Subject: steering servo for our 1/10 car range

Hello,

We sell radio-controlled cars and upgrade parts under our own brand and have them made under contract. Our 1/10 racers need a low-profile brushless steering servo. We expect 12,000 a year, and each must cost us no more than 40 euros, packed.

It has to drop into cars already sold. The body sits between posts with 41 × 21.5 mm of room, and a 9 mm wide channel for the lead at the output end. It hangs on four M3 screws in 4.8 mm rubber cushions, on 49.4 × 10 mm. Its ears may be 55 mm long overall, with their underside 16.5 mm above the base. The output axis is 10.7 mm from the body's middle, and the case may stand 30 mm high. Our horns have the 25-tooth, 5.9 mm spline and an M3 × 8 screw, and want the spline's top 31 mm above the base, give or take 0.5. The lead ends in the usual three-way plug at 2.54 mm pitch. Mass: 50 g at most.

At 7.4 V we need 2.06 N·m stalled, which is 103 N on a 20 mm horn, and 60° in 0.10 s. A fresh battery gives 8.4 V. It must hold 0.4 N·m for as long as the driver likes in 40 °C air, turn at least 50° each way, and have no more than 1.5° of free play at the horn. A wheel jammed against a kerb mustn't burn it out. Cars run on wet tracks, so it must stand splashes and grit, though not diving. Buyers should be able to open it with a screwdriver and change worn parts of the drive.

Our maker moulds plastics and rubber, machines, grinds and cuts gears, works sheet metal and assembles electronics. It has regular suppliers for castings, powder-metal parts, heat treatment, plating, motors, bearings and fasteners.

Please send a proposal.

Regards,
Product manager, car accessories

**Design reasoning**

## What the car demands

Heights are from the base; x runs from the body's middle toward the output.

- **Stall:** 2.06 N·m at the output, with 103 N sideways on the spline. At 8.4 V both rise by 14 % if nothing limits them.
- **Speed:** 60° in 0.10 s is 100 rpm.
- **Holding:** 0.4 N·m without end, so heat decides.
- **Height:** 30 mm for motor, gears and bearings. This is the hardest limit.

## Fitting a motor under the gears

The gears, upper bearing and seal fill the case above a deck at 13 mm. The deck is 1.8 thick, which leaves about 10 mm for the motor.

| Choice | Taken | Alternative | Why it loses |
|---|---|---|---|
| Motor | 17 × 10 mm | 15 × 15 mm | 5 mm longer: the case grows from 26.8 to 31.8 mm |
| Gearing | four stages | three stages | a wheel too wide for the body (below) |
| Case | moulded resin | milled aluminium | at equal walls about 9 g heavier, so over 50 g; 36,000 milled pieces a year strain the price |
| Output bearings | ball | plain bushes | friction takes 0.2 N·m |
| Angle sensor | potentiometer | magnetic encoder | costs more; the potentiometer's track will wear |

The flat motor has a seventh less volume than the long one (2.27 against 2.65 cm³). It gives 13.5 mN·m stalled and 26,000 rpm at 7.4 V.

## Finding 229:1 in a 21 mm body

With 68 % efficiency, torque needs 2.06 / (0.0135 × 0.68) = 224:1. Speed allows 26,000 / 100 = 260:1. I take 229:1.

Inside the walls there is 18.8 mm. With three stages, the output wheel could have at most 35 teeth of module 0.5 against 11. The other two stages would then need about 8.5:1 each. Even an 8-tooth pinion of module 0.3 would need a wheel over 20 mm across.

| Stage | Teeth | Module | Centres, mm | Driven gear at stall |
|---|---|---|---|---|
| 1 | 8:45 | 0.3 | 7.95 | 0.07 N·m |
| 2 | 12:48 | 0.3 | 9.0 | 0.25 N·m |
| 3 | 10:35 | 0.4 | 9.0 | 0.8 N·m |
| 4 | 11:32 | 0.5 | 10.75 | 2.1 N·m |

Gears 1 and 3 share the middle pin. Gear 2 turns on an end pin, which can't reach the deck because the motor pinion is in the way. So a tower rises over that pinion and carries the pin, and wheel 2 is a bell that hangs over the tower. The pin stands 1.05 mm behind the motor's axis. Gear 1 can then drop past the tower and still leave about 1.1 mm of resin beside the pin. Directly over the motor, under 0.1 mm would remain.

The last mesh carries 2.06 / 0.008 = 258 N. Of this and the third mesh's load, about 155 N reaches the middle pin's foot. Its bending at the last mesh is 155 N × 5.5 mm, or about 1,050 MPa at 2.02 mm diameter and 1,200 at 8.4 V, so the pin must be hardened bearing steel. A thicker pin would thin the first pinion, which has only 0.54 mm under its teeth.

With solid wheels the servo would weigh about 51 g. Even at its stops, the output wheel keeps eight of its 32 teeth out of the last pinion's reach, so these and the steel behind them are left out. Wheel 2 has a turned recess in its upper face and wheel 3 one in each face, all 0.6 mm deep; their rims stay 1.2 times as thick as the teeth are high. Together this saves 1.5 g.

## Holding the horn straight

Two bearings stand 12.35 mm apart with the last mesh midway. The tooth force, 258 / cos 20° = 274 N, gives each 137 N. The horn's 103 N acts 5.05 mm above the upper bearing and adds 145 N there and 42 N below. At worst that makes 282 N above, with 95 N below; with the horn pushed the other way, the lower bearing carries 179 N. The static ratings are about 440 and 295 N, to be confirmed with the supplier. At 8.4 V the loads become about 320 and 205 N.

Plain bushes at friction 0.17 would lose (282 + 95) × 0.17 × 3 mm = 0.19 N·m and leave 1.9 N·m.

A lug under the output wheel meets resin stops at 75°, beyond the 60° working range. At stall it presses with about 280 N on a stop whose base is 13 mm²: 22 MPa in shear, and about 43 MPa in bending, since it presses 1.6 mm above the deck.

## Materials and processes at 12,000 a year

| Pieces | Material | Process | What it asks of the shape |
|---|---|---|---|
| Three case parts | PBT-GF30 | injection moulding | draft, 0.9 to 1.3 mm walls and ribs, seats moulded to size |
| Output gear | 16MnCr5 | metal injection moulding; hardened, journals ground | a slot that also cores the hub |
| Pinions 1 to 3, wheels 2 and 3 | 16MnCr5 | turned, hobbed, case-hardened | room for the hob to run out |
| Wheel 1 | 42CrMo4 | turned and hobbed from heat-treated bar | plain disc |
| Motor pinion | phosphor bronze | turned, reamed, hobbed | press bore |
| Pins | 100Cr6 | headed, hardened, ground | plain cylinders |
| Bushes | brass C360 | turned | press fits in resin |
| Grommet | NBR | rubber moulding | slot for the lead |
| Label | PET | die cutting | flat film |
| Board | FR4 | etched and populated | outline round the motor |

PBT takes up little water, so the shaft centres stay put on wet days. The tools must be tuned to hold those centres within 0.02 mm. The output gear is moulded because no hob can run out between its 5.9 mm spline and 6 mm journal.

Motor, potentiometer, ball bearings, rings, screws and plug are bought.

## Power in, water out

The 0.8 mm board lies beside the motor. Motor and potentiometer are soldered to it by their own pins, so the lead is the only wiring. It is a flat ribbon of three 1.4 mm cores and leaves through a grommet under the ear.

A fork on the potentiometer springs into an off-centre slot in the output gear, so it fits one way only. Hall sensors in the motor time its phases.

Rubber rings seal both case seams, the output shaft and the four case screws. The seam cord is 0.6 mm in 0.44 mm grooves, a squeeze of 27 %.

## Building and opening it

1. Press the lower bearing, foot bush and middle pin into the deck; seat the end pin.
2. Press the pinion on the motor's shaft, then solder motor, potentiometer and lead to the board in a jig. Insert them from below and fix the motor with two screws from above.
3. Drop in gear 1, gear 2, the output gear, then gear 3, with grease.
4. Close the top case, with its bushes and bearing already pressed in, over two pegs.
5. Fit the bottom cover and four long screws from below; set neutral and apply the label.

The same four screws open it, and gears 1 to 3 and the output gear lift out in reverse. Changing the motor or the potentiometer alone means unsoldering it.

## Does it meet the email?

| Target | Verdict |
|---|---|
| Body room 41 × 21.5 mm; lead channel 9 mm | met: 40.6 × 21.1; grommet 7.6 wide |
| Ears, screws, output axis | met: 54.8 mm long, underside at 16.5; 4.8 mm slots on 49.4 × 10; axis at 10.7 |
| Case height 30 mm | met: 26.8 |
| Spline top 31 ± 0.5 mm; horn; plug | met: 30.8; 25 teeth on 5.9 mm, M3; three ways at 2.54 |
| 50 g | to be weighed, as the margin is thin: servos of this kind weigh about 45 g, but here the pieces come to 45.3 g, the lead to about 3 g, and chips, solder and grease to an estimated 1 g, so about 49 g in all |
| 2.06 N·m at 7.4 V | 2.1 calculated, a 2 % margin; about 1.8 with poor grease, which misses, so the grease must be specified before release; to be tested, and if torque falls short, the motor must be stronger |
| 103 N on the horn | to be tested; the bearing loads lie within the expected ratings |
| 60° in 0.10 s | 0.088 s from motor speed; to be tested |
| Hold 0.4 N·m at 40 °C | 0.4 / 229 / 0.00265 = 0.66 A, about 0.8 W in the warm winding; at an estimated 44 K/W, 75 °C; to be tested |
| 50° each way | met: 60° |
| Free play 1.5° | teeth give 0.4°, about 1° estimated in all; to be tested |
| Jammed wheel | to be tested: I set the controller's limit so that it cuts 5.1 A to 0.85 A within 2 s; its software is still to be written |
| Splashes and grit | to be tested |
| Opens with a screwdriver | met for gears 1 to 3 and the output gear, behind four screws; missed for the motor with its pinion and the potentiometer, which are soldered in, and for the bearings, bushes and middle pin, which are pressed in. I propose to sell these from release on as three ready-made sets that a screwdriver can fit: top case with its pressed-in parts, middle case with its own, and motor, potentiometer, board and lead soldered together; the last will be dear, and the product manager has yet to say whether such sets will do |
| 40 euros | not costed: parts, assembly and packing have to be priced first; the moulded case, moulded output gear and potentiometer serve it |

The weak spot is tooth contact. I estimate 1,850 MPa in the last two meshes at stall, and 1,970 at 8.4 V, above the steel's endurance limit. At 0.5 N·m it falls with the square root of torque to about 900 MPa. This stays open: before release, the teeth's pitting life has to be worked out for the stalls that a car sees. If it is too short, the gears of these two meshes must be wider; that lifts the case against the horn, and the email's limit for the spline's top leaves 0.7 mm.

design.py (build123d, millimetres) builds the pieces and their assembly, and ends with product, the parts list, where each made piece names the folder of its shop programs. Its other words: bodies: what moves as one, the first standing still; joins: how the copies of a body hold; joints: a tree, each at 0 in the pose drawn; couples: gears, screws, belts and cables; cables: drawn only; order: each copy with the way it comes from, and how far; show: about six seconds of the product at work; stands: false if it is held, hung or bolted down; mounted: what a wall, door or bench holds; yearly: how many are made in a year; spec: the ratings, loads, sizes and flows of such a product; drives: what moves each axis; tools: tool points with their payload. Part 1 of 2:

FILE: design.py
"""Low-profile brushless steering servo for 1/10 cars: resin case in three parts, four metal spur stages, one output."""
import math

from build123d import *


# ---- Case, outside
BODY_L, BODY_W, BODY_H = 40.5, 21.0, 26.2
CORNER_R, EDGE_R, DRAFT = 1.3, 0.3, 0.5
LOW_SEAM, HIGH_SEAM = 3.2, 12.2
TAB_L, TAB_W, TAB_R = 54.8, 19.3, 0.8
TAB_Z, TAB_T = 16.5, 2.7
SLOT_X, SLOT_Y, SLOT_D, SLOT_MOUTH, SLOT_EDGE = 49.4, 10.0, 4.8, 3.5, 0.3  # standard servo mount: M3 screws in rubber cushions
TAB_RIB_W, TAB_RIBS = 2.0, ((-1, 4.75, 0.8), (1, 3.0, 0.4))  # (end, length, height)
CHEVRON_X, CHEVRON_ANGLE, CHEVRON_STEP, CHEVRON_R = -17.4, 29, 1.5, 1.2
LABEL_TIP, LABEL_END, LABEL_NEAR, LABEL_FAR, LABEL_R, LABEL_T = -14.8, 0.5, -9.5, 5.6, 1.0, 0.2
LAND_D = 13.6
LAND_H = 0.6
TICKS, TICK_PITCH, TICK_R, TICK_L, NEUTRAL_TICK_L, TICK_W, TICK_DEPTH = 13, 15, 7.6, 1.4, 2.3, 0.3, 0.1

# ---- Axes
OUTPUT_X = 10.7
MIDDLE_X = OUTPUT_X - 10.75
END_X, MOTOR_X = MIDDLE_X - 9.0, MIDDLE_X - 7.95  # the end pin stands behind the motor's axis, so gear 1 drops straight past its tower
TRAVEL, HARD_STOP = 60, 75  # degrees each way

# ---- Case, inside: all seats are moulded to size, in tools that are tuned to hold the shafts' places within 0.02
WALL, ROOF, FLOOR, RIB, HOUSING = 1.1, 1.3, 0.9, 0.9, 1.0
FIT, PLAY, PRESS, LEAD_IN, ROOT_R = 0.05, 0.1, 0.04, 0.3, 0.3
SNUG, GAP = 0.01, 0.2  # play of pegs, pins and pilot in their seats; room between wheels, and from them to moulded faces
LIP_H, LIP_T = 0.8, 0.8
DECK_UNDER, DECK_TOP = 11.2, HIGH_SEAM + LIP_H
CORD, GROOVE_LAND, GROOVE_DEPTH = 0.6, 0.4, 0.44  # seam and screw rings are squeezed by 27 %
SCREW_X, SCREW_Y, SCREW_BOSS_R, COVER_BOSS_R = 17.7, 7.9, 2.0, 3.3
SCREW_D, SCREW_L, SCREW_SEAT, SCREW_CLEAR, SCREW_PILOT, PILOT_Z, HEAD_ROOM = 2.0, 20, 1.5, 2.2, 1.7, 15.5, 5.0
SCREWS = [(i * SCREW_X, j * SCREW_Y) for i in (1, -1) for j in (1, -1)]
SCREW_GLAND_D, SHAFT_HOLE, SHAFT_GLAND_D, SHAFT_GLAND_H = 3.6, 6.3, 7.0, 0.7
PEGS, PEG_D, PEG_H, PEG_BOSS_R = [(4.0, 8.1), (4.0, -8.1)], 1.6, 1.9, 1.7  # two pegs of the deck put the top case's seats over the deck's
TOWER_BORE, TOWER_D, TOWER_NECK_D, TOWER_TOP = 3.6, 6.0, 4.2, 15.9
MOTOR_RIB_X, BOARD_RIB_X, BOARD_RIB_L, MOTOR_ROOM, LIP_GAP = 3.5, (1.0, 14.0), 0.9, 0.35, 5.0

# ---- Gear train, 229:1, 20 degree involute: (module, teeth, profile shift)
MOTOR_PINION, WHEEL_1 = (0.3, 8, 0.5), (0.3, 45, -0.5)
PINION_1, WHEEL_2 = (0.3, 12, 0.5), (0.3, 48, -0.5)
PINION_2, WHEEL_3 = (0.4, 10, 0.5), (0.4, 35, -0.5)
PINION_3, OUTPUT_WHEEL = (0.5, 11, 0.5), (0.5, 32, -0.5)
RATIOS = [wheel[1] / pinion[1] for pinion, wheel in ((MOTOR_PINION, WHEEL_1), (PINION_1, WHEEL_2), (PINION_2, WHEEL_3), (PINION_3, OUTPUT_WHEEL))]
PRESSURE_ANGLE, BACKLASH, END_PLAY, GEAR_EDGE = 20, 0.03, 0.05, 0.15
SINTER_PLAY = 0.01  # more backlash for the moulded output wheel, whose 0.4 % of scatter takes 0.023
FOOT_H, FOOT_W, TOPPING = 0.35, 0.25, 0.1  # in modules: the fillet at a tooth's root; what a pinion's tips are shortened by
FACE_1, FACE_2, FACE_3, FACE_4 = 0.9, 1.4, 2.2, 3.6
STUB_1, STUB_2, STUB_3, STUB_PRESS, NOTCH_CORNER = 3.9, 4.4, 6.1, 0.015, 0.08  # each pinion's teeth are turned down where they key into its wheel
HOLE_1, HOLE_2, HOLE_3 = 3.3, 3.5, 4.95  # drilled before the toothed hole is broached
GEAR_1_Z = DECK_TOP + GAP
GEAR_2_Z = GEAR_1_Z + FACE_1 + GAP
GEAR_3_Z = OUTPUT_Z = GEAR_2_Z + FACE_2 + GAP
WHEEL_3_Z = OUTPUT_Z + FACE_4 + GAP
GEAR_TOP = WHEEL_3_Z + FACE_3
BELL_D, BELL_BORE, BELL_DEPTH, BELL_H = 8.2, 6.5, 3.0, WHEEL_3_Z - GAP - GEAR_2_Z
RIM, DISH_DEPTH, HUB_3 = 2.75, 0.6, 8.0  # recesses that lighten wheels 2 and 3: the rim left under the teeth, in modules; their depth; the hub left in wheel 3
PINION_2_Z = GEAR_2_Z + BELL_DEPTH
PINION_1_L, PINION_2_L, PINION_3_L = GEAR_3_Z - END_PLAY - GEAR_1_Z, GEAR_TOP - PINION_2_Z, GEAR_TOP - GEAR_3_Z
MOTOR_PINION_L, MOTOR_PINION_PRESS, MOTOR_PINION_EDGE = 1.4, 0.02, 0.1  # an H7 bore that stays tight on the motor's h5 shaft

# ---- Gear pins and their brass bushes
FOOT_BORE, PIN_PRESS, PIN_EDGE = 2.0, 0.02, 0.2
MIDDLE_PIN_D, END_PIN_D = FOOT_BORE + PIN_PRESS, 1.5
FAST_PLAY, SLOW_PLAY = 0.05, 0.03  # the bores are too small to grind: in the two thin, fast pinions the quench may take 0.01 and the wheel's press 0.008
BORE_1, BORE_2, BORE_3 = MIDDLE_PIN_D + FAST_PLAY, END_PIN_D + FAST_PLAY, MIDDLE_PIN_D + SLOW_PLAY
FOOT_SEAT, THRUST_D = 5.5, 3.2  # the middle pin's foot bush spreads 155 N at stall to 17 MPa on the deck
MIDDLE_SEAT, END_SEAT, BUSH_L, BUSH_Z, BUSH_EDGE = 4.5, 3.5, 2.9, GEAR_TOP + END_PLAY, 0.2
PIN_TOP, END_PIN_L = 24.7, 9.5
MIDDLE_PIN_L = PIN_TOP - DECK_UNDER

# ---- Output shaft
SPLINE_TEETH, SPLINE_D, SPLINE_TOP, SPLINE_L, SPLINE_EDGE = 25, 5.9, 30.8, 3.8, 0.25  # 25T servo horn spline
SPLINE_ROOT, SPLINE_LAND = 5.3, 0.2  # root circle; share of the pitch that tip and root each take
HORN_THREAD, HORN_THREAD_L, HORN_DRILL, HORN_DRILL_L = 3.0, 7.0, 2.5, 8.3  # M3 x 8 horn screw
# Open ball bearings: (outside, width, inner ring's outside, outer ring's bore). Stalled on a 20 mm horn they carry 180 and 285 N at most; C0 is 295 and 440 N
BEARING_BORE, LOW_BEARING, HIGH_BEARING = 6.0, (12.0, 3.0, 7.7, 10.3), (13.0, 3.5, 8.0, 11.0)
JOURNAL_D, HUB_D, NECK_D, BEARING_PRESS, RELIEF = BEARING_BORE - 0.005, 7.0, 6.7, 0.02, 0.15  # g5 slides in the bores; only the outer rings are pressed, into resin
LOW_BEARING_Z, HIGH_BEARING_Z = DECK_TOP - LOW_BEARING[1], GEAR_TOP + GAP
SHOULDER_Z, WELL_Z = HIGH_BEARING_Z + HIGH_BEARING[1], LOW_BEARING_Z - HOUSING
KEY_W, KEY_L, KEY_DEPTH, KEY_Y, KEY_EDGE = 2.0, 4.4, 6.0, -0.25, 0.2  # slot for the sensor's fork, off centre so that it fits one way only; it cores the hub too
LUG_W, LUG_H, LUG_FILLET = 3.6, 2.4, 3.0  # stop lug under the wheel, three teeth wide
IDLE_AT, IDLE_SPAN = 50.625, 45  # degrees from the lug's middle: four teeth on each side that the pinion never reaches
STOP_Y, STOP_W, STOP_L = 6.3, 2.7, 4.6  # the two stops that it meets on the deck

# ---- Motor, sensor and board
MOTOR_D, MOTOR_L, MOTOR_SHAFT, MOTOR_PILOT_D, MOTOR_PILOT_H, MOTOR_SCREW_Y, MOTOR_SCREW_SINK = 17.0, 10.0, 1.0, 4.0, 1.0, 6.0, 0.6
MOTOR_CAN, MOTOR_FRONT, MOTOR_CAP, MAGNET_D, STACK_Z, STACK_L = 0.4, 2.5, 1.4, 7.0, 2.4, MOTOR_L - 5.6
MOTOR_Z = DECK_UNDER - MOTOR_L
MOTOR_TAB_X, MOTOR_TAB_W, MOTOR_TAB_T = 3.0, 15.4, 0.8  # the end cap's tab, whose pins stand in the board
SMALL_SCREW, SMALL_CLEAR, SMALL_HEAD_ROOM = 1.6, 1.8, 3.5
POT_W, POT_H, POT_PILOT_D, POT_PILOT_H, POT_SHAFT, POT_FOOT_D = 11.0, 2.5, 4.4, 0.9, 3.0, 1.2
FORK_L, FORK_SLIT, FORK_SPRING = 3.0, 0.5, 0.04  # each prong is sprung by this much in the slot
POT_Z = WELL_Z - PLAY - POT_H
BOARD_Z, BOARD_T, BOARD_FROM, BOARD_TO, BOARD_GAP = LOW_SEAM + LIP_H, 0.8, -2.9, 18.2, 0.15
BOARD_TOP = BOARD_Z + BOARD_T
POWER_PIN, SIGNAL_PIN, PIN_HOLE_PLAY, PIN_PROUD = 0.8, 0.4, 0.2, 0.6
PHASE_PADS = [(2.1, -5.9 + k * 3.9) for k in range(3)]
HALL_PADS = [(i * 1.27, 5.8 + j * 1.27) for j in range(2) for i in range(3)]
POT_PADS = [(OUTPUT_X + i * 2.0, 4.9) for i in (-1, 0, 1)]
POT_FOOT = (-0.7, -4.5)
REGULATOR_X, REGULATOR_Y = 12.3, 7.15  # a SOT-23 case under the board's edge
RECESS_W, RECESS_DEPTH = 3.6, 0.8  # its room in the cover's wall
LEAD_PADS = {side: (14.6, side * 2.0) for side in (-1, 0, 1)}  # ground, plus, signal

# ---- Lead, grommet and plug
CORE_D = 1.4
LEAD_Z = BOARD_TOP + CORE_D / 2
NOTCH_W, NOTCH_H, NOTCH_R, FLANGE, NOSE_L, GROMMET_SQUEEZE = 6.0, 4.4, 1.0, 0.8, 2.2, 0.3
GRIP_D, GRIP_WEB = 1.3, 0.5  # the grommet's hold on each core, and on the web between two
PLUG_L, PLUG_W, PLUG_T, PLUG_PITCH = 12.0, 7.9, 2.6, 2.54  # three-way servo plug for 0.64 mm square pins
PLUG_KEY_L, PLUG_KEY_W, PLUG_KEY_T, PLUG_POCKET, CONTACT_W, CONTACT_L = 7.5, 0.9, 0.7, 1.8, 1.7, 10.5
PLUG_GRIP_L, PLUG_GRIP_W = 1.6, 1.0
PLUG_X, PLUG_Y, PLUG_HEADING, PLUG_ROLL = -12.9, 100.9, 172, 57
# The ribbon's middle and its twist (0: the grey core lies on the right, seen along the lead; 90: on top).
LEAD_PATH = [(27.5, 0, 5.5, 150), (30.5, 0.8, 5.5, 112), (32.4, 4.5, 5.5, 68), (31, 9.4, 5.5, 42), (27.7, 13.5, 5.5, 36), (22.3, 17.9, 5.5, 26),
             (16.2, 21.7, 5.5, 8), (9.3, 25.4, 5.5, -10), (2.5, 28.5, 5.5, -39), (-3.6, 30.8, 5.5, -68), (-8.6, 33.1, 5, -84), (-12.8, 35.7, 4, -100),
             (-16.3, 39.8, 3, -116), (-18.8, 45.5, 2.5, -142), (-22.1, 53.1, 2.5, -182), (-25.2, 60.6, 3, -212), (-27.2, 66.9, 4, -245),
             (-26.4, 71.4, 5.5, -253), (-23.1, 74.7, 6.5, -251), (-16.8, 78.4, 7, -248), (-10.2, 82.9, 7, -247), (-3.6, 86.3, 6, -247),
             (1.9, 89.9, 5, -255), (4.2, 94.2, 4, -263), (2.7, 98.5, 3.2, -260), (-1.5, 100, 3.2, -248), (-7, 99.9, 3.6, -236)]

UP = (Align.CENTER, Align.CENTER, Align.MIN)
DOWN = (Align.CENTER, Align.CENTER, Align.MAX)


def lean(height):
    """What a drafted wall moves over that height."""
    return height * math.tan(math.radians(DRAFT))


def tip_d(gear):
    module, teeth, shift = gear
    return module * (teeth + 2 + 2 * shift - 2 * TOPPING * (shift > 0))


def root_d(gear):
    module, teeth, shift = gear
    return module * (teeth - 2.5 + 2 * shift)


def flank(gear, outside=None):
    """One involute flank from its foot to the tip, as (radius, degrees from the middle of the tooth)."""
    module, teeth, shift = gear
    a = math.radians(PRESSURE_ANGLE)
    base = module * teeth / 2 * math.cos(a)
    thinning = BACKLASH / 2 + SINTER_PLAY * (gear == OUTPUT_WHEEL)
    half = (math.pi / 2 + 2 * shift * math.tan(a) - thinning / module) / teeth + math.tan(a) - a
    first, last = (math.sqrt(max((d / 2 / base) ** 2 - 1, 0.01)) for d in (root_d(gear) + 2 * FOOT_H * module, outside or tip_d(gear)))
    rolls = [first + (last - first) * k / 4 for k in range(5)]
    return [(base * math.hypot(1, t), math.degrees(half - t + math.atan(t))) for t in rolls]


def polar(radius, degrees):
    return radius * math.cos(math.radians(degrees)), radius * math.sin(math.radians(degrees))


def teeth_outline(gear, z=0, outside=None):
    """A spur gear's section at height z, with a tooth on +x."""
    side, root = flank(gear, outside), root_d(gear) / 2
    (foot_r, foot), (top_r, top) = side[0], side[-1]
    heel_r, heel = root - 0.02, foot + math.degrees(FOOT_W * gear[0] / root)
    with BuildSketch() as tooth:
        with BuildLine():
            for way in (-1, 1):
                Spline([polar(r, way * a) for r, a in side])
                TangentArc(polar(foot_r, way * foot), polar(heel_r, way * heel), tangent=polar(-1, way * foot))
            ThreePointArc(polar(top_r, -top), (top_r, 0), polar(top_r, top))
            Line(polar(heel_r, -heel), polar(heel_r, heel))
        make_face()
    with BuildSketch(Plane.XY.offset(z)) as section:
        Circle(root)
        with PolarLocations(0, gear[1]):
            add(tooth.sketch)
    return section.sketch


def toothed_hole(gear, stub):
    """The seat for a pinion's turned-down teeth, its corners rounded."""
    with BuildSketch() as section:
        add(teeth_outline(gear, outside=stub))
        fillet([v for v in section.vertices() if math.hypot(v.X, v.Y) > stub / 2 - 0.01], NOTCH_CORNER)
    return section.sketch


def drafted(sketch, height, angle=DRAFT):
    """A level sketch extruded up, or down if height is negative, narrowing as it goes."""
    solids = []
    for face in sketch.faces():
        with BuildPart() as prism:
            extrude(face, height, dir=(0, 0, 1))
            draft(prism.faces().filter_by(Axis.Z, reverse=True), Plane(face.center(), z_dir=(0, 0, height)), angle)
        solids.append(prism.part)
    return solids


def half_section(points):
    """A turned profile through (radius, z)."""
    with BuildSketch(Plane.XZ) as section:
        Polygon(*points, align=None)
    return section.sketch


def case_outline(z, inset=0):
    with BuildSketch(Plane.XY.offset(z)) as section:
        RectangleRounded(BODY_L - 2 * inset, BODY_W - 2 * inset, CORNER_R)
    return section.sketch


def room_outline(z, inset=0, boss=None):
    """The room between the walls and the four screw bosses."""
    boss = boss or SCREW_BOSS_R + inset
    with BuildSketch(Plane.XY.offset(z)) as section:
        Rectangle(BODY_L - 2 * (WALL + inset), BODY_W - 2 * (WALL + inset))
        with GridLocations(2 * (SCREW_X + boss), 2 * (SCREW_Y + boss), 2, 2):
            RectangleRounded(4 * boss, 4 * boss, boss, mode=Mode.SUBTRACT)
        walls = [v for v in section.vertices() if abs(v.X) > BODY_L / 2 - WALL - inset - 0.01 or abs(v.Y) > BODY_W / 2 - WALL - inset - 0.01]
        fillet(walls, 0.5)
    return section.sketch


def groove_outline(z):
    """The seam ring's groove."""
    with BuildSketch(Plane.XY.offset(z)) as section:
        RectangleRounded(BODY_L - 2 * GROOVE_LAND, BODY_W - 2 * GROOVE_LAND, CORNER_R + WALL + FIT - GROOVE_LAND)
        RectangleRounded(BODY_L - 2 * (WALL + FIT), BODY_W - 2 * (WALL + FIT), CORNER_R, mode=Mode.SUBTRACT)
    return section.sketch


def chevron_outline(z, out=0):
    """All that lies on the output's side of the chevron, grown by out."""
    tip = CHEVRON_X - out / math.cos(math.radians(CHEVRON_ANGLE))
    arm = tip + BODY_W * math.tan(math.radians(CHEVRON_ANGLE))
    with BuildSketch(Plane.XY.offset(z)) as section:
        Polygon((tip, 0), (arm, -BODY_W), (BODY_L, -BODY_W), (BODY_L, BODY_W), (arm, BODY_W), align=None)
        fillet(section.vertices().sort_by(Axis.X)[0], CHEVRON_R)
    return section.sketch


def label_corners(out=0):
    slope, tip = math.tan(math.radians(CHEVRON_ANGLE)), LABEL_TIP - out / math.cos(math.radians(CHEVRON_ANGLE))
    near, far, end = LABEL_NEAR - out, LABEL_FAR + out, LABEL_END + out
    return [(tip, 0), (tip - near * slope, near), (end, near), (end, far), (tip + far * slope, far)]


def label_outline(z, out=0):
    with BuildSketch(Plane.XY.offset(z)) as section:
        Polygon(*label_corners(out), align=None)
        fillet(section.vertices(), LABEL_R + out)
    return section.sketch


def notch_outline(x, out=0):
    """The grommet's notch in the end wall, open to the low seam."""
    with BuildSketch(Plane.YZ.offset(x)) as section:
        with Locations((0, LOW_SEAM)):
            Rectangle(NOTCH_W + 2 * out, NOTCH_H + out, align=(Align.CENTER, Align.MIN))
        fillet(section.vertices().group_by(Axis.Y)[-1], NOTCH_R + out)
    return section.sketch


def grip_outline(x):
    """The ribbon's way through the grommet."""
    with BuildSketch(Plane.YZ.offset(x)) as section:
        with Locations((0, LEAD_Z)):
            Rectangle(2 * CORE_D, GRIP_WEB)
            with GridLocations(CORE_D, 0, 3, 1):
                Circle(GRIP_D / 2)
    return section.sketch


def make_top_case():
    low_top, ceiling = BODY_H - CHEVRON_STEP, BODY_H - ROOF
    seat, bushes = (HIGH_BEARING[0] - BEARING_PRESS) / 2, ((MIDDLE_X, MIDDLE_SEAT), (END_X, END_SEAT))
    with BuildPart() as upper:
        add(drafted(case_outline(TAB_Z), BODY_H - TAB_Z))
        with BuildPart(mode=Mode.INTERSECT):
            loft([chevron_outline(low_top, CHEVRON_STEP), chevron_outline(BODY_H)], ruled=True)
            extrude(case_outline(low_top, -WALL), TAB_Z - low_top)
        rim = [e for e in upper.edges() if e.bounding_box().min.Z > low_top - 0.01 and (abs(e.center().Y) > BODY_W / 2 - CORNER_R / 2 or abs(e.center().X) > BODY_L / 2 - CORNER_R / 2)]
        fillet(rim, EDGE_R)
    with BuildPart() as room:
        add(drafted(room_outline(HIGH_SEAM), ceiling - HIGH_SEAM))
        fillet(room.faces().sort_by(Axis.Z)[-1].edges(), ROOT_R)
        with BuildPart(mode=Mode.INTERSECT):
            loft([chevron_outline(ceiling - CHEVRON_STEP, CHEVRON_STEP - ROOF / 2), chevron_outline(ceiling, -ROOF / 2)], ruled=True)
            extrude(case_outline(HIGH_SEAM), ceiling - CHEVRON_STEP - HIGH_SEAM)
    with BuildPart() as case:
        add(upper.part)
        add(drafted(case_outline(TAB_Z), HIGH_SEAM - TAB_Z))
        # Mounting tabs with four open slots
        with BuildSketch(Plane.XY.offset(TAB_Z), mode=Mode.PRIVATE) as tabs:
            RectangleRounded(TAB_L, TAB_W, TAB_R)
            with GridLocations(SLOT_X, SLOT_Y, 2, 2):
                Circle(SLOT_D / 2, mode=Mode.SUBTRACT)
            with GridLocations(SLOT_X + SLOT_D, SLOT_Y, 2, 2):
                Rectangle(SLOT_D, SLOT_MOUTH, mode=Mode.SUBTRACT)
        add(drafted(tabs.sketch, TAB_T))
        with Locations((0, 0, TAB_Z + TAB_T)), GridLocations(SLOT_X, SLOT_Y, 2, 2):
            Cone(SLOT_D / 2 - SLOT_EDGE, SLOT_D / 2 + SLOT_EDGE, 2 * SLOT_EDGE, align=DOWN, mode=Mode.SUBTRACT)
        for end, length, height in TAB_RIBS:
            with BuildSketch(Plane.XY.offset(TAB_Z + TAB_T), mode=Mode.PRIVATE) as rib:
                with Locations((end * BODY_L / 2, 0)):
                    SlotOverall(2 * length, TAB_RIB_W)
            add(drafted(rib.sketch, height))
        # Round land, ticks and label recess
        with Locations((OUTPUT_X, 0, BODY_H)):
            Cone(LAND_D / 2, LAND_D / 2 - PLAY, LAND_H, align=UP)
        with BuildSketch(Plane.XY.offset(BODY_H)):
            with Locations((OUTPUT_X, 0)), PolarLocations(TICK_R, TICKS, 180 - TICK_PITCH * (TICKS - 1) / 2, TICK_PITCH * TICKS):
                Rectangle(TICK_L, TICK_W, align=(Align.MIN, Align.CENTER))
            with Locations((OUTPUT_X - TICK_R, 0)):
                Rectangle(NEUTRAL_TICK_L, TICK_W, align=(Align.MAX, Align.CENTER))
        extrude(amount=-TICK_DEPTH, mode=Mode.SUBTRACT)
        extrude(label_outline(BODY_H, PLAY), -LABEL_T, mode=Mode.SUBTRACT)
        add(room.part, mode=Mode.SUBTRACT)
        # Bearing housing and bush bosses, tied to the walls by ribs
        for x, radius in ((OUTPUT_X, seat + HOUSING), *((x, across / 2 + ROOF) for x, across in bushes)):
            with Locations((x, 0, HIGH_BEARING_Z)):
                Cone(radius, radius + lean(ceiling - HIGH_BEARING_Z), ceiling - HIGH_BEARING_Z, align=UP)
        with BuildSketch(Plane.XY.offset(ceiling), mode=Mode.PRIVATE) as spine:
            with Locations((END_X, 0)):
                Rectangle((BODY_L - WALL) / 2 - END_X, RIB, align=(Align.MIN, Align.CENTER))
            with Locations((MIDDLE_X, 0), (OUTPUT_X, 0)):
                Rectangle(RIB, BODY_W - WALL)
        add(drafted(spine.sketch, HIGH_BEARING_Z + LEAD_IN - ceiling))
        # Bearing seat, whose shoulder meets the outer ring only, gland and bush seats
        relief, gland = SHOULDER_Z + PLAY, SHOULDER_Z + SHAFT_GLAND_H
        bore = [(0, HIGH_BEARING_Z), (seat + LEAD_IN / 2, HIGH_BEARING_Z), (seat, HIGH_BEARING_Z + 2 * LEAD_IN), (seat, SHOULDER_Z), (HIGH_BEARING[3] / 2, SHOULDER_Z),
                (HIGH_BEARING[3] / 2 - PLAY, relief), (SHAFT_GLAND_D / 2, relief), (SHAFT_GLAND_D / 2, gland), (SHAFT_HOLE / 2, gland), (SHAFT_HOLE / 2, BODY_H + LAND_H), (0, BODY_H + LAND_H)]
        with Locations((OUTPUT_X, 0)):
            add(revolve(half_section(bore), Axis.Z, mode=Mode.PRIVATE), mode=Mode.SUBTRACT)
        for x, across in bushes:
            with Locations((x, 0, HIGH_BEARING_Z)):
                Cylinder(across / 2, BUSH_Z + BUSH_L - HIGH_BEARING_Z, align=UP, mode=Mode.SUBTRACT)
                Cone((across + LEAD_IN) / 2, across / 2, LEAD_IN, align=UP, mode=Mode.SUBTRACT)
        # Bosses on the side walls for the deck's two pegs, slit so that a web ties each core pin to the core
        mouth, snug = DECK_TOP + PLAY, DECK_TOP + PEG_H + GAP
        with BuildSketch(Plane.XY.offset(ceiling), mode=Mode.PRIVATE) as bosses:
            with Locations(*[(x, y + math.copysign(PEG_BOSS_R, y)) for x, y in PEGS]):
                SlotCenterToCenter(2 * PEG_BOSS_R, 2 * PEG_BOSS_R, rotation=90)
            Rectangle(BODY_L, BODY_W - WALL, mode=Mode.INTERSECT)
        add(drafted(bosses.sketch, mouth - ceiling))
        hole = [(0, mouth), (PEG_D / 2 + PLAY, mouth), (PEG_D / 2, mouth + LEAD_IN), (PEG_D / 2, snug), (PEG_D / 2 - lean(ceiling - snug), ceiling), (0, ceiling)]
        with Locations(*PEGS):
            add(revolve(half_section(hole), Axis.Z, mode=Mode.PRIVATE), mode=Mode.SUBTRACT)
        with BuildSketch(Plane.XY.offset(mouth), mode=Mode.PRIVATE) as slits:
            with Locations(*[(x, y - math.copysign(PEG_BOSS_R, y)) for x, y in PEGS]):
                Rectangle(RIB, 2 * PEG_BOSS_R)
        add(drafted(slits.sketch, ceiling - mouth), mode=Mode.SUBTRACT)
        # Screw holes: a clear lead, then the pilot in which the screw forms its thread
        for x, y in SCREWS:
            cored = ceiling if x > 0 else ceiling - CHEVRON_STEP
            hole = [(0, HIGH_SEAM), (SCREW_CLEAR / 2, HIGH_SEAM), (SCREW_CLEAR / 2 - lean(PILOT_Z - HIGH_SEAM), PILOT_Z - 2 * LEAD_IN), (SCREW_PILOT / 2 + lean(2), PILOT_Z),
                    (SCREW_PILOT / 2 - lean(cored - PILOT_Z - 2), cored), (0, cored)]
            with Locations((x, y)):
                add(revolve(half_section(hole), Axis.Z, mode=Mode.PRIVATE), mode=Mode.SUBTRACT)
    return case.part


def middle_block():
    """The middle case's outside, flush with the top case at the high seam."""
    return drafted(case_outline(LOW_SEAM, -lean(TAB_Z - HIGH_SEAM)), HIGH_SEAM - LOW_SEAM)[0]


def make_middle_case():
    seat, socket, neck_top = (LOW_BEARING[0] - BEARING_PRESS) / 2, (END_PIN_D + SNUG) / 2, PINION_2_Z - END_PLAY
    with BuildPart() as hung:
        # Ribs that guide the motor in, ribs that keep the board on the cover's lip, the bearing's well, and a ledge for the foot bush beside the motor
        with BuildSketch(Plane.XY.offset(DECK_UNDER), mode=Mode.PRIVATE) as upright:
            with Locations((MOTOR_X - MOTOR_RIB_X, 0), (MOTOR_X + MOTOR_RIB_X, 0)):
                Rectangle(RIB, BODY_W - WALL)
            with Locations(((WALL - BODY_L) / 2, 0)):
                Rectangle(MOTOR_D / 2, RIB, align=(Align.MIN, Align.CENTER))
            with Locations((MOTOR_X, 0)):
                Circle(MOTOR_D / 2 + BOARD_GAP, mode=Mode.SUBTRACT)
            with Locations(*[(x, side * (BODY_W - WALL * 1.5 - BOARD_RIB_L) / 2) for x in BOARD_RIB_X for side in (1, -1)]):
                Rectangle(RIB, BOARD_RIB_L + WALL / 2)
        add(drafted(upright.sketch, BOARD_TOP + 2 * PLAY - DECK_UNDER))
        with Locations((OUTPUT_X, 0, WELL_Z)):
            Cone(seat + ROOF - lean(DECK_UNDER - WELL_Z), seat + ROOF, DECK_UNDER - WELL_Z, align=UP)
        with BuildSketch(Plane.XY.offset(DECK_UNDER)):
            with Locations((MIDDLE_X, 0)):
                Rectangle(FOOT_SEAT, FOOT_SEAT + 2 * RIB, align=(Align.MIN, Align.CENTER))
            with Locations((MOTOR_X, 0)):
                Circle(MOTOR_D / 2 + BOARD_GAP, mode=Mode.SUBTRACT)
        extrude(amount=-RIB)
    with BuildPart() as tower:
        # It carries the end pin over the motor pinion, and is cut back for gear 1 on the side that the pin doesn't press on
        with Locations((END_X, 0, DECK_TOP)):
            Cone(TOWER_D / 2, TOWER_D / 2 - lean(TOWER_TOP - DECK_TOP), TOWER_TOP - DECK_TOP, align=UP)
            Cone(TOWER_NECK_D / 2 + lean(neck_top - DECK_TOP), TOWER_NECK_D / 2, neck_top - DECK_TOP, align=UP)
        with Locations((MIDDLE_X, 0, DECK_TOP)):
            Cone(tip_d(WHEEL_1) / 2 + GAP, tip_d(WHEEL_1) / 2 + GAP + lean(neck_top - DECK_TOP), neck_top - DECK_TOP, align=UP, mode=Mode.SUBTRACT)
        with Locations((END_X, 0, neck_top)):
            Cylinder(socket, neck_top - PIN_TOP + END_PIN_L, align=DOWN, mode=Mode.SUBTRACT)
            Cone(socket, socket + PIN_EDGE / 2, PIN_EDGE, align=DOWN, mode=Mode.SUBTRACT)
    with BuildPart() as case:
        add(middle_block())
        extrude(groove_outline(HIGH_SEAM), -GROOVE_DEPTH, mode=Mode.SUBTRACT)
        with BuildPart():
            extrude(room_outline(HIGH_SEAM, FIT), LIP_H)
            chamfer(faces().sort_by(Axis.Z)[-1].edges(), LEAD_IN)
        with BuildPart(mode=Mode.SUBTRACT):
            add(drafted(room_outline(LOW_SEAM), DECK_UNDER - LOW_SEAM))
            fillet(faces().sort_by(Axis.Z)[-1].edges(), ROOT_R)
        add([hung.part, tower.part])
        extrude(notch_outline(BODY_L / 2 + PLAY), -WALL * 1.5, mode=Mode.SUBTRACT)
        with Locations(*[(x, y, LOW_SEAM) for x, y in SCREWS]):
            Cone(SCREW_CLEAR / 2 + lean(HIGH_SEAM - LOW_SEAM), SCREW_CLEAR / 2, HIGH_SEAM - LOW_SEAM, align=UP, mode=Mode.SUBTRACT)
        # Seat of the lower bearing, whose shoulder meets the outer ring only, and of the sensor's pilot under it
        pilot, floor = POT_PILOT_D / 2 + FIT, LOW_BEARING_Z - RELIEF
        well = [(0, WELL_Z), (pilot + LEAD_IN, WELL_Z), (pilot, WELL_Z + LEAD_IN), (pilot, floor), (LOW_BEARING[3] / 2 - RELIEF, floor), (LOW_BEARING[3] / 2, LOW_BEARING_Z),
                (seat, LOW_BEARING_Z), (seat, DECK_TOP - LEAD_IN), (seat + LEAD_IN / 2, DECK_TOP), (0, DECK_TOP)]
        # Seats of the foot bush and of the motor's pilot, and the pinion's room in the tower
        foot = [(0, DECK_UNDER), (FOOT_SEAT / 2, DECK_UNDER), (FOOT_SEAT / 2, DECK_TOP - PLAY), (FOOT_SEAT / 2 + PLAY, DECK_TOP), (0, DECK_TOP)]
        step = DECK_UNDER + MOTOR_PILOT_H + PLAY
        motor = [(0, DECK_UNDER), (MOTOR_PILOT_D / 2 + LEAD_IN, DECK_UNDER), (MOTOR_PILOT_D / 2, DECK_UNDER + LEAD_IN), (MOTOR_PILOT_D / 2, step), (TOWER_BORE / 2, step + LEAD_IN),
                 (TOWER_BORE / 2, GEAR_2_Z), (0, GEAR_2_Z)]
        for x, profile in ((OUTPUT_X, well), (MIDDLE_X, foot), (MOTOR_X, motor)):
            with Locations((x, 0)):
                add(revolve(half_section(profile), Axis.Z, mode=Mode.PRIVATE), mode=Mode.SUBTRACT)
        with Locations((MOTOR_X, MOTOR_SCREW_Y, DECK_TOP), (MOTOR_X, -MOTOR_SCREW_Y, DECK_TOP)):
            CounterBoreHole(SMALL_CLEAR / 2, SMALL_HEAD_ROOM / 2, MOTOR_SCREW_SINK, DECK_TOP - DECK_UNDER)
        # Pegs for the top case, and the output's two stops
        with Locations(*[(x, y, DECK_TOP) for x, y in PEGS]):
            Cylinder((PEG_D - SNUG) / 2, PEG_H, align=UP)
        chamfer([face.edge() for face in case.faces().filter_by(Axis.Z) if abs(face.center().Z - DECK_TOP - PEG_H) < 0.01], LEAD_IN)
        with BuildSketch(Plane.XY.offset(DECK_TOP), mode=Mode.PRIVATE) as stops:
            with Locations((OUTPUT_X, STOP_Y)):
                Rectangle(2 * STOP_L, STOP_W, align=(Align.CENTER, Align.MIN))
            with Locations(Location((OUTPUT_X, 0), HARD_STOP) * Pos(0, LUG_W / 2)):
                Rectangle(BODY_W, BODY_W, align=(Align.MIN, Align.MAX), mode=Mode.SUBTRACT)
            mirror(about=Plane.XZ)
        add(drafted(stops.sketch, OUTPUT_Z - GAP - DECK_TOP))
    return case.part


def make_bottom_cover():
    with BuildPart() as cover:
        add(drafted(case_outline(LOW_SEAM), -LOW_SEAM, 2 * DRAFT))
        fillet(cover.faces().sort_by(Axis.Z)[0].edges(), EDGE_R)
        extrude(groove_outline(LOW_SEAM), -GROOVE_DEPTH, mode=Mode.SUBTRACT)
        with BuildPart():
            extrude(room_outline(LOW_SEAM, FIT), LIP_H)
            chamfer(faces().sort_by(Axis.Z)[-1].edges(), LEAD_IN, LEAD_IN / 2)
        with BuildPart(mode=Mode.SUBTRACT):
            add(drafted(room_outline(BOARD_Z, FIT + LIP_T, COVER_BOSS_R), FLOOR - BOARD_Z))
            fillet(faces().sort_by(Axis.Z)[0].edges(), ROOT_R)
        # Wall and lip give way to the motor, and the lip to the grommet, at both ends: the cover fits either way round
        with Locations((MOTOR_X, 0, FLOOR), (-MOTOR_X, 0, FLOOR)):
            Cone(MOTOR_D / 2 + MOTOR_ROOM - lean(BOARD_Z - FLOOR), MOTOR_D / 2 + MOTOR_ROOM, BOARD_Z - FLOOR, align=UP, mode=Mode.SUBTRACT)
        with Locations((MOTOR_X, 0, LOW_SEAM), (-MOTOR_X, 0, LOW_SEAM)):
            Box(LIP_GAP, BODY_W, LIP_H, align=UP, mode=Mode.SUBTRACT)
        with Locations((0, 0, LOW_SEAM)), GridLocations(BODY_L, 0, 2, 1):
            Box(2 * (WALL + 2 * LIP_T), NOTCH_W + 2 * (FLANGE + PLAY), LIP_H, align=UP, mode=Mode.SUBTRACT)
        # Lip and wall give way to the board's regulator too, again either way round, and leave the seam ring its land
        with PolarLocations(0, 2), Locations((REGULATOR_X, BODY_W / 2, LOW_SEAM)):
            Box(RECESS_W, 2 * RECESS_W, LIP_H, align=UP, mode=Mode.SUBTRACT)
        with BuildSketch(Plane.XY.offset(LOW_SEAM), mode=Mode.PRIVATE) as recesses:
            with PolarLocations(0, 2), Locations((REGULATOR_X, BODY_W / 2 - WALL - FIT - GROOVE_LAND)):
                RectangleRounded(RECESS_W, RECESS_W, ROOT_R, align=(Align.CENTER, Align.MAX))
        add(drafted(recesses.sketch, -RECESS_DEPTH), mode=Mode.SUBTRACT)
        # Open corners for the screw heads, glands for their rings
        with BuildSketch(mode=Mode.PRIVATE) as corners:
            with GridLocations(2 * SCREW_X + HEAD_ROOM, 2 * SCREW_Y + HEAD_ROOM, 2, 2):
                RectangleRounded(2 * HEAD_ROOM, 2 * HEAD_ROOM, HEAD_ROOM / 2)
        add(drafted(corners.sketch, SCREW_SEAT), mode=Mode.SUBTRACT)
        with Locations(*[(x, y, SCREW_SEAT) for x, y in SCREWS]):
            Cylinder(SCREW_CLEAR / 2, LOW_SEAM - SCREW_SEAT, align=UP, mode=Mode.SUBTRACT)
            Cylinder(SCREW_GLAND_D / 2, GROOVE_DEPTH, align=UP, mode=Mode.SUBTRACT)
    return cover.part


def make_label():
    with BuildPart() as label:
        extrude(label_outline(0), LABEL_T)
    return label.part


def make_grommet():
    inner, outer = BODY_L / 2 - WALL - FIT, BODY_L / 2
    with BuildPart() as grommet:
        extrude(notch_outline(inner, GROMMET_SQUEEZE), outer - inner)
        extrude(notch_outline(inner, FLANGE), -FLANGE)
        extrude(notch_outline(outer, FLANGE), FLANGE)
        for x, width, height in ((outer + FLANGE, NOTCH_W + 0.6, NOTCH_H - 0.4), (outer + FLANGE + NOSE_L, 3 * CORE_D + 2 * FLANGE, CORE_D + 2 * FLANGE)):
            with BuildSketch(Plane.YZ.offset(x)):
                with Locations((0, LEAD_Z)):
                    SlotOverall(width, height)
        loft(ruled=True)
        extrude(grip_outline(inner - FLANGE), outer - inner + 2 * FLANGE + NOSE_L, mode=Mode.SUBTRACT)
    return grommet.part


def output_profile():
    """The output gear's outside from its lower end up, as (radius, z), with z = 0 at the wheel's underside."""
    wheel, hub, neck, journal = tip_d(OUTPUT_WHEEL) / 2, HUB_D / 2, NECK_D / 2, JOURNAL_D / 2
    end, low, high, top = (z - OUTPUT_Z for z in (LOW_BEARING_Z, DECK_TOP, HIGH_BEARING_Z - PLAY, SPLINE_TOP))
    return [(journal - LEAD_IN / 2, end), (journal, end + LEAD_IN), (journal, low), (hub, low), (hub, -LUG_H), (wheel, -LUG_H), (wheel, FACE_4), (neck, FACE_4), (neck, high), (journal, high),
            (journal, top - SPLINE_L - 2 * LEAD_IN), (SPLINE_D / 2, top - SPLINE_L - LEAD_IN), (SPLINE_D / 2, top - SPLINE_EDGE), (SPLINE_D / 2 - SPLINE_EDGE, top)]


def spline_corners():
    pitch = 360 / SPLINE_TEETH
    tooth = [(SPLINE_ROOT, SPLINE_LAND - 1), (SPLINE_D, -SPLINE_LAND), (SPLINE_D, SPLINE_LAND), (SPLINE_ROOT, 1 - SPLINE_LAND)]
    return [polar(d / 2, pitch * (k + share / 2)) for k in range(SPLINE_TEETH) for d, share in tooth]


def make_output_gear():  # moulded from steel powder, since no hob runs out between spline and journal
    profile = output_profile()
    end, top = profile[0][1], profile[-1][1]
    with BuildPart() as gear:
        # Wheel, stop lug, journals
        extrude(teeth_outline(OUTPUT_WHEEL, -LUG_H), LUG_H + FACE_4)
        with BuildSketch() as cleared:
            Circle(BODY_W)
            Circle(HUB_D / 2, mode=Mode.SUBTRACT)
            Rectangle(BODY_L, LUG_W, align=(Align.MIN, Align.CENTER), mode=Mode.SUBTRACT)
            fillet([v for v in cleared.vertices() if v.X < HUB_D / 2 and abs(abs(v.Y) - LUG_W / 2) < 0.01], LUG_FILLET)
        extrude(amount=-LUG_H, mode=Mode.SUBTRACT)
        with BuildSketch(Plane.XZ) as shaft:
            Polygon((0, end), *profile[:4], (HUB_D / 2, 0), (HUB_D, 0), (HUB_D, FACE_4), *profile[7:12], (SPLINE_D / 2, top - SPLINE_L), (0, top - SPLINE_L), align=None)
            fillet([v for v in shaft.vertices() if 0 < v.X < HUB_D and -PLAY < v.Y < FACE_4 + PLAY], ROOT_R)
        revolve(axis=Axis.Z)
        # The wheel is left out where the pinion never reaches it
        with BuildSketch() as idle:
            with PolarLocations(0, 2, -IDLE_AT, 4 * IDLE_AT):
                Polygon(polar(HUB_D / 4, -IDLE_SPAN / 2), polar(BODY_W, -IDLE_SPAN / 2), polar(BODY_W, IDLE_SPAN / 2), polar(HUB_D / 4, IDLE_SPAN / 2), align=None)
            Circle(HUB_D / 2 + 2 * ROOT_R, mode=Mode.SUBTRACT)
            fillet([v for v in idle.vertices() if math.hypot(v.X, v.Y) < HUB_D], ROOT_R)
        extrude(amount=FACE_4, mode=Mode.SUBTRACT)
        with BuildPart():
            with BuildSketch(Plane.XY.offset(top - SPLINE_L)):
                Polygon(*spline_corners(), align=None)
            extrude(amount=SPLINE_L)
            revolve(half_section([(SPLINE_D / 2 + SPLINE_EDGE, top), (SPLINE_D / 2 - SPLINE_EDGE, top), (SPLINE_D / 2 + SPLINE_EDGE, top - 2 * SPLINE_EDGE)]), Axis.Z, mode=Mode.SUBTRACT)
        point = HORN_DRILL / 2 / math.tan(math.radians(59))
        revolve(half_section([(0, top), (0, top - HORN_DRILL_L - point), (HORN_DRILL / 2, top - HORN_DRILL_L), (HORN_DRILL / 2, top - HORN_THREAD_L),
                              (HORN_THREAD / 2, top - HORN_THREAD_L), (HORN_THREAD / 2, top - PLAY), (HORN_THREAD / 2 + PLAY, top)]), Axis.Z, mode=Mode.SUBTRACT)
        # Slot for the sensor's fork, with its lead-in
        with BuildSketch(Plane.XY.offset(end)):
            with Locations((0, KEY_Y)):
                SlotOverall(KEY_L, KEY_W)
        extrude(amount=KEY_DEPTH, mode=Mode.SUBTRACT)
        chamfer(gear.faces().sort_by(Axis.Z)[0].inner_wires()[0].edges(), KEY_EDGE)
    return gear.part


def pinion(gear, length, bore_d, stub, end, shoulder):
    """A steel pinion whose teeth are turned down to the stub's diameter from one end to a shoulder."""
    tips, bore, lead = (stub + STUB_PRESS) / 2, bore_d / 2, end + math.copysign(GEAR_EDGE, shoulder - end)
    with BuildPart() as part:
        extrude(teeth_outline(gear), length)
        revolve(half_section([(tips - GEAR_EDGE, end), (tips, lead), (tips, shoulder), (tip_d(gear), shoulder), (tip_d(gear), end)]), Axis.Z, mode=Mode.SUBTRACT)
        revolve(half_section([(0, end), (bore + GEAR_EDGE, end), (bore, lead), (bore, length - end), (0, length - end)]), Axis.Z, mode=Mode.SUBTRACT)
    return part.part


def make_pinion_1():
    return pinion(PINION_1, PINION_1_L, BORE_1, STUB_1, 0, FACE_1)


def make_pinion_2():
    return pinion(PINION_2, PINION_2_L, BORE_2, STUB_2, 0, BELL_H - BELL_DEPTH)


def make_pinion_3():
    return pinion(PINION_3, PINION_3_L, BORE_3, STUB_3, PINION_3_L, PINION_3_L - FACE_3)


def make_motor_pinion():  # pressed on until the ram meets the shaft's end
    bore = (MOTOR_SHAFT - MOTOR_PINION_PRESS) / 2
    with BuildPart() as part:
        extrude(teeth_outline(MOTOR_PINION), MOTOR_PINION_L)
        Cylinder(bore, MOTOR_PINION_L, align=UP, mode=Mode.SUBTRACT)
        Cone(bore + MOTOR_PINION_EDGE, bore, MOTOR_PINION_EDGE, align=UP, mode=Mode.SUBTRACT)
    return part.part


def make_wheel_1():
    with BuildPart() as wheel:
        extrude(teeth_outline(WHEEL_1), FACE_1)
        Cylinder(HOLE_1 / 2, FACE_1, align=UP, mode=Mode.SUBTRACT)
        extrude(toothed_hole(PINION_1, STUB_1), FACE_1, mode=Mode.SUBTRACT)
    return wheel.part


def dish(gear, hub_d, z):
    """The section of a turned recess between a wheel's hub and its rim, from height z up."""
    rim = root_d(gear) / 2 - RIM * gear[0]
    return half_section([(hub_d / 2, z), (rim, z), (rim, z + DISH_DEPTH), (hub_d / 2, z + DISH_DEPTH)])


def make_wheel_2():  # a bell that hangs over the tower
    with BuildPart() as wheel:
        extrude(teeth_outline(WHEEL_2), FACE_2)
        Cylinder(BELL_D / 2, BELL_H, align=UP)
        chamfer(wheel.faces().sort_by(Axis.Z)[-1].edges(), LEAD_IN)
        Cylinder(BELL_BORE / 2, BELL_DEPTH, align=UP, mode=Mode.SUBTRACT)
        Cylinder(HOLE_2 / 2, BELL_H, align=UP, mode=Mode.SUBTRACT)
        extrude(toothed_hole(PINION_2, STUB_2), BELL_H, mode=Mode.SUBTRACT)
        revolve(dish(WHEEL_2, BELL_D, FACE_2 - DISH_DEPTH), Axis.Z, mode=Mode.SUBTRACT)
    return wheel.part


def make_wheel_3():
    with BuildPart() as wheel:
        extrude(teeth_outline(WHEEL_3), FACE_3)
        Cylinder(HOLE_3 / 2, FACE_3, align=UP, mode=Mode.SUBTRACT)
        Cone(HOLE_3 / 2 + LEAD_IN, HOLE_3 / 2, LEAD_IN, align=UP, mode=Mode.SUBTRACT)
        extrude(toothed_hole(PINION_3, STUB_3), FACE_3, mode=Mode.SUBTRACT)
        for z in (0, FACE_3 - DISH_DEPTH):
            revolve(dish(WHEEL_3, HUB_3, z), Axis.Z, mode=Mode.SUBTRACT)
    return wheel.part


def pin(diameter, length, edge):
    with BuildPart() as part:
        Cylinder(diameter / 2, length, align=UP)
        chamfer(part.edges().filter_by(GeomType.CIRCLE), edge)
    return part.part


def make_middle_pin():
    return pin(MIDDLE_PIN_D, MIDDLE_PIN_L, PIN_EDGE)


def make_end_pin():
    return pin(END_PIN_D, END_PIN_L, PIN_EDGE)


def top_bush(seat, pin_d):
    bore = (pin_d + SNUG) / 2
    with BuildPart() as bush:
        Cylinder((seat + PRESS) / 2, BUSH_L, align=UP)
        chamfer(bush.faces().sort_by(Axis.Z)[-1].edges(), BUSH_EDGE)
        Cylinder(bore, BUSH_L, align=UP, mode=Mode.SUBTRACT)
        Cone(bore + BUSH_EDGE, bore, BUSH_EDGE, align=UP, mode=Mode.SUBTRACT)
    return bush.part


def make_middle_bush():
    return top_bush(MIDDLE_SEAT, MIDDLE_PIN_D)


def make_end_bush():
    return top_bush(END_SEAT, END_PIN_D)


def make_foot_bush():  # its collar is the thrust face of gear 1
    top, collar = GEAR_1_Z - END_PLAY - DECK_UNDER, GEAR_1_Z - END_PLAY - DECK_TOP
    with BuildPart() as bush:
        Cylinder((FOOT_SEAT + PRESS) / 2, DECK_TOP - DECK_UNDER, align=UP)
        chamfer(bush.faces().sort_by(Axis.Z)[0].edges(), GEAR_EDGE)
        with Locations((0, 0, top)):
            Cone(THRUST_D / 2 + collar, THRUST_D / 2, collar, align=DOWN)
        Cylinder(FOOT_BORE / 2, top, align=UP, mode=Mode.SUBTRACT)
        with Locations((0, 0, top)):
            Cone(FOOT_BORE / 2, FOOT_BORE / 2 + PLAY, PLAY, align=DOWN, mode=Mode.SUBTRACT)
    return bush.part


def make_board():
    with BuildPart() as board:
        extrude(room_outline(0, BOARD_GAP), BOARD_T)
        with Locations((BOARD_FROM, 0)):
            Box(BOARD_TO - BOARD_FROM, BODY_W, BOARD_T, align=(Align.MIN, Align.CENTER, Align.MIN), mode=Mode.INTERSECT)
        with Locations((MOTOR_X, 0)):
            Cylinder(MOTOR_D / 2 + 2 * BOARD_GAP, BOARD_T, align=UP, mode=Mode.SUBTRACT)
        for spots, across in ((PHASE_PADS, POWER_PIN), (HALL_PADS + POT_PADS, SIGNAL_PIN), (LEAD_PADS.values(), POWER_PIN)):
            with Locations(*spots):
                Cylinder((across + PIN_HOLE_PLAY) / 2, BOARD_T, align=UP, mode=Mode.SUBTRACT)
    return board.part


# ---- Bought parts


def make_motor_can():
    with BuildPart() as can:
        with Locations((0, 0, MOTOR_CAP)):
            Cylinder(MOTOR_D / 2, MOTOR_L - MOTOR_CAP, align=UP)
        chamfer(can.faces().sort_by(Axis.Z)[-1].edges(), LEAD_IN)
        Cylinder(MOTOR_D / 2 - MOTOR_CAN, MOTOR_L - MOTOR_FRONT, align=UP, mode=Mode.SUBTRACT)
        with Locations((0, 0, MOTOR_L)):
            Cylinder(MOTOR_PILOT_D / 2 - SNUG, MOTOR_PILOT_H, align=UP)
        chamfer(can.faces().sort_by(Axis.Z)[-1].edges(), PIN_EDGE)
        Cylinder(MOTOR_SHAFT / 2 + 0.02, MOTOR_L + MOTOR_PILOT_H, align=UP, mode=Mode.SUBTRACT)
        with Locations((0, MOTOR_SCREW_Y, MOTOR_L), (0, -MOTOR_SCREW_Y, MOTOR_L)):
            Cylinder(SMALL_SCREW / 2, MOTOR_FRONT, align=DOWN, mode=Mode.SUBTRACT)
    return can.part


def make_motor_stator():
    outside, bore = MOTOR_D / 2 - MOTOR_CAN, MAGNET_D / 2 + 0.2
    with BuildPart() as stator:
        with BuildSketch(Plane.XY.offset(STACK_Z)):
            Circle(outside)
            Circle(bore, mode=Mode.SUBTRACT)
            with PolarLocations(bore, 9, 20):
                Rectangle(outside - bore + 2, 0.4, mode=Mode.SUBTRACT)
        extrude(amount=STACK_L)
        with BuildSketch(Plane.XY.offset(STACK_Z - 0.6)):  # nine coils
            with PolarLocations((outside + bore) / 2, 9):
                RectangleRounded(2.8, 2.6, 0.6)
        extrude(amount=STACK_L + 1.2)
    return stator.part


def make_motor_hall_cap():
    with BuildPart() as cap:
        Cylinder(MOTOR_D / 2, MOTOR_CAP, align=UP)
        chamfer(cap.faces().sort_by(Axis.Z)[0].edges(), LEAD_IN)
        with BuildSketch(Plane.XY.offset(MOTOR_CAP)):
            Rectangle(MOTOR_TAB_X - MOTOR_X, MOTOR_TAB_W, align=(Align.MIN, Align.CENTER))
            for spots, across in ((PHASE_PADS, POWER_PIN), (HALL_PADS, SIGNAL_PIN)):
                with Locations(*[(x - MOTOR_X, y) for x, y in spots]):
                    Circle(across / 2, mode=Mode.SUBTRACT)
        extrude(amount=-MOTOR_TAB_T)
        Cylinder(MOTOR_SHAFT / 2 + 0.02, MOTOR_CAP, align=UP, mode=Mode.SUBTRACT)
        with Locations((0, 0, MOTOR_CAP)), PolarLocations(MAGNET_D / 2 - 0.7, 3):
            Box(1.2, 1.6, 0.6, align=UP)
    return cap.part

def make_motor_rotor():
    with BuildPart() as rotor:
        Cylinder(MOTOR_SHAFT / 2, GEAR_1_Z + FACE_1 - MOTOR_Z, align=UP)  # flush at the back, where an anvil bears while the pinion is pressed on
        chamfer(rotor.faces().sort_by(Axis.Z)[-1].edges(), MOTOR_PINION_EDGE)
        with Locations((0, 0, STACK_Z)):
            Cylinder(MAGNET_D / 2, STACK_L, align=UP)
        with Locations((0, 0, MOTOR_CAP + 0.02)):
            Cylinder(MOTOR_SHAFT, MOTOR_L - MOTOR_FRONT - MOTOR_CAP - 0.04, align=UP)
    return rotor.part


def make_pot_body():
    """It stands on the board on three pins and a foot."""
    with BuildPart() as body:
        with BuildSketch():
            RectangleRounded(POT_W, POT_W, 0.5)
        extrude(amount=POT_H)
        with Locations((0, 0, POT_H)):
            Cylinder(POT_PILOT_D / 2, POT_PILOT_H, align=UP)
        chamfer(body.faces().sort_by(Axis.Z)[-1].edges(), PIN_EDGE)
        with Locations(POT_FOOT):
            Cylinder(POT_FOOT_D / 2, POT_Z - BOARD_TOP, align=DOWN)
        with Locations(*[(x - OUTPUT_X, y) for x, y in POT_PADS]):
            Cylinder(SIGNAL_PIN / 2, POT_H / 2, align=UP, mode=Mode.SUBTRACT)
        with Locations((0, 0, 0.7)):
            Cylinder(POT_SHAFT / 2 + 0.02, POT_H + POT_PILOT_H, align=UP, mode=Mode.SUBTRACT)
            Cylinder(POT_W / 2 - 1.3, 1.1, align=UP, mode=Mode.SUBTRACT)
    return body.part


def make_pot_shaft():
    """The wiper's disc, and a shaft that ends in a fork, whose prongs spring against the flanks of the output gear's slot."""
    root = LOW_BEARING_Z - PLAY - POT_Z
    tip = root + FORK_L
    prong = [(FORK_SLIT / 2, root), (KEY_W / 2 - FORK_SPRING, root), (KEY_W / 2 + FORK_SPRING, tip - 2 * KEY_EDGE), (KEY_W / 2 - KEY_EDGE, tip), (FORK_SLIT / 2, tip)]
    with BuildPart() as shaft:
        with BuildSketch(Plane.YZ):
            for side in (1, -1):
                Polygon(*[(KEY_Y + side * y, z) for y, z in prong[::side]], align=None)
        extrude(amount=POT_SHAFT, both=True)
        Cylinder(POT_SHAFT / 2, tip, align=UP, mode=Mode.INTERSECT)
        with Locations((0, 0, 0.75)):
            Cylinder(POT_W / 2 - 1.6, 1.0, align=UP)
            Cylinder(POT_SHAFT / 2, root - 0.75, align=UP)
    return shaft.part


def inner_ring(outside, width, ring_d, ring_bore):
    with BuildPart() as ring:
        Cylinder(ring_d / 2, width, align=UP)
        Cylinder(BEARING_BORE / 2, width, align=UP, mode=Mode.SUBTRACT)
    return ring.part


def outer_ring(outside, width, ring_d, ring_bore):
    with BuildPart() as ring:
        Cylinder(outside / 2, width, align=UP)
        Cylinder(ring_bore / 2, width, align=UP, mode=Mode.SUBTRACT)
        with Locations((0, 0, 0.3)):
            Cylinder(ring_bore / 2, width - 0.6, align=UP)
        Cylinder(ring_d / 2 + 0.02, width, align=UP, mode=Mode.SUBTRACT)
    return ring.part


def o_ring(bore):
    with BuildPart() as ring:
        Torus((bore + CORD) / 2, CORD / 2)
    return ring.part


def make_seam_ring():
    middle = (GROOVE_LAND + WALL + FIT) / 2
    with BuildPart() as ring:
        with BuildSketch(mode=Mode.PRIVATE) as way:
            RectangleRounded(BODY_L - 2 * middle, BODY_W - 2 * middle, CORNER_R + WALL + FIT - middle)
        path = way.sketch.wire()
        with BuildSketch(Plane(path @ 0, z_dir=path % 0)):
            Circle(CORD / 2)
        sweep(path=path)
    return ring.part


def pan_screw(d, length, head_d, head_h, point, washer_d=0):
    with BuildPart() as screw:
        revolve(half_section([(0, -length), (d / 2 - point / 2, -length), (d / 2, point - length), (d / 2, 0), (head_d / 2, 0), (head_d / 2, head_h), (0, head_h)]), Axis.Z)
        fillet(screw.faces().sort_by(Axis.Z)[-1].edges(), head_h * 0.45)
        with BuildSketch(Plane.XY.offset(head_h)):
            Rectangle(head_d * 0.55, d / 4)
            Rectangle(d / 4, head_d * 0.55)
        extrude(amount=-head_h / 2, mode=Mode.SUBTRACT)
        if washer_d:
            Cylinder(washer_d / 2, head_h / 3, align=UP)
    return screw.part


def make_plug_housing():
    """Along +x from the wire end; the key runs beside the signal contact, on +y."""
    with BuildPart() as plug:
        Box(PLUG_L, PLUG_W, PLUG_T, align=(Align.MIN, Align.CENTER, Align.CENTER))
        fillet(plug.edges().filter_by(Axis.X), 0.2)
        with Locations((PLUG_L, PLUG_W / 2 - 0.3, -PLUG_T / 2)):
            Box(PLUG_KEY_L, PLUG_KEY_W + 0.3, PLUG_KEY_T, align=(Align.MAX, Align.MIN, Align.MIN))
        with Locations((0, PLUG_W / 2 - 0.3)):  # finger grip
            Box(PLUG_GRIP_L, PLUG_GRIP_W + 0.3, PLUG_T, align=(Align.MIN, Align.MIN, Align.CENTER))
        with GridLocations(0, PLUG_PITCH, 1, 3):
            Box(PLUG_L - 0.8, PLUG_POCKET, PLUG_POCKET, align=(Align.MIN, Align.CENTER, Align.CENTER), mode=Mode.SUBTRACT)
            Box(PLUG_L, 1.0, 1.0, align=(Align.MIN, Align.CENTER, Align.CENTER), mode=Mode.SUBTRACT)
        with Locations((PLUG_L * 0.6, 0, 0)), GridLocations(0, PLUG_PITCH, 1, 3):  # latch windows
            Box(2.4, 1.4, PLUG_T, align=UP, mode=Mode.SUBTRACT)
    return plug.part


def make_plug_contact():
    with BuildPart() as contact:
        with Locations((PLUG_L - 0.8, 0, 0)):
            Box(CONTACT_L, CONTACT_W, CONTACT_W, align=(Align.MAX, Align.CENTER, Align.CENTER))
            Box(CONTACT_L / 2, 0.64, 0.64, align=(Align.MAX, Align.CENTER, Align.CENTER), mode=Mode.SUBTRACT)
        with BuildSketch(Plane.YZ):  # crimp barrel
            Circle(CORE_D / 2)
        extrude(amount=CONTACT_L / 3, mode=Mode.SUBTRACT)
    return contact.part


# ---- Places
# Each gear is turned so that its teeth stand in the gaps of the one that it drives.
GEAR_3_TURN = 180 / PINION_3[1]
GEAR_2_TURN = -GEAR_3_TURN * RATIOS[2]
GEAR_1_TURN = 180 / PINION_1[1] - GEAR_2_TURN * RATIOS[1]
ROTOR_TURN = -GEAR_1_TURN * RATIOS[0]
PLUG_Z = PLUG_W / 2 * math.sin(math.radians(PLUG_ROLL)) + PLUG_T / 2 * math.cos(math.radians(PLUG_ROLL)) - 0.08
PLUG_AT = Location((PLUG_X, PLUG_Y, PLUG_Z), (0, 0, PLUG_HEADING)) * Rotation(PLUG_ROLL, 0, 0)


def at(x, z, turn=0):
    return Location((x, 0, z), (0, 0, turn))


def lead_core(side):
    """One core of the ribbon from its pad to its contact: 1 signal, 0 plus, -1 ground."""
    points = [Vector(*LEAD_PADS[side], LEAD_Z), Vector(BODY_L / 2 - WALL - FLANGE, side * CORE_D, LEAD_Z), Vector(BODY_L / 2 + FLANGE + NOSE_L, side * CORE_D, LEAD_Z)]
    middles = [Vector(BODY_L / 2 + FLANGE + NOSE_L, 0, LEAD_Z), *(Vector(p[:3]) for p in LEAD_PATH), PLUG_AT.position]
    for before, here, after, (*_, twist) in zip(middles, middles[1:], middles[2:], LEAD_PATH):
        ahead = (after - before).normalized()
        right = ahead.cross(Vector(0, 0, 1)).normalized()
        across, up = polar(side * CORE_D, twist)
        points.append(here + right * across + right.cross(ahead) * up)
    points += [(PLUG_AT * Pos(x, side * PLUG_PITCH, 0)).position for x in (0, CONTACT_L / 3)]
    ways = [Vector(1, 0, 0)] * 3 + [((b - a).normalized() + (c - b).normalized()).normalized() for a, b, c in zip(points[2:], points[3:], points[4:-1])] + [(points[-1] - points[-2]).normalized()] * 2
    return [["frame", list(p), list(w)] for p, w in zip(points, ways)]


if __name__ == "__main__":
    seam_ring, contact = make_seam_ring(), make_plug_contact()
    case_screw, screw_ring = pan_screw(SCREW_D, SCREW_L, 3.5, 1.5, 1.6, washer_d=4.6), o_ring(SCREW_D)
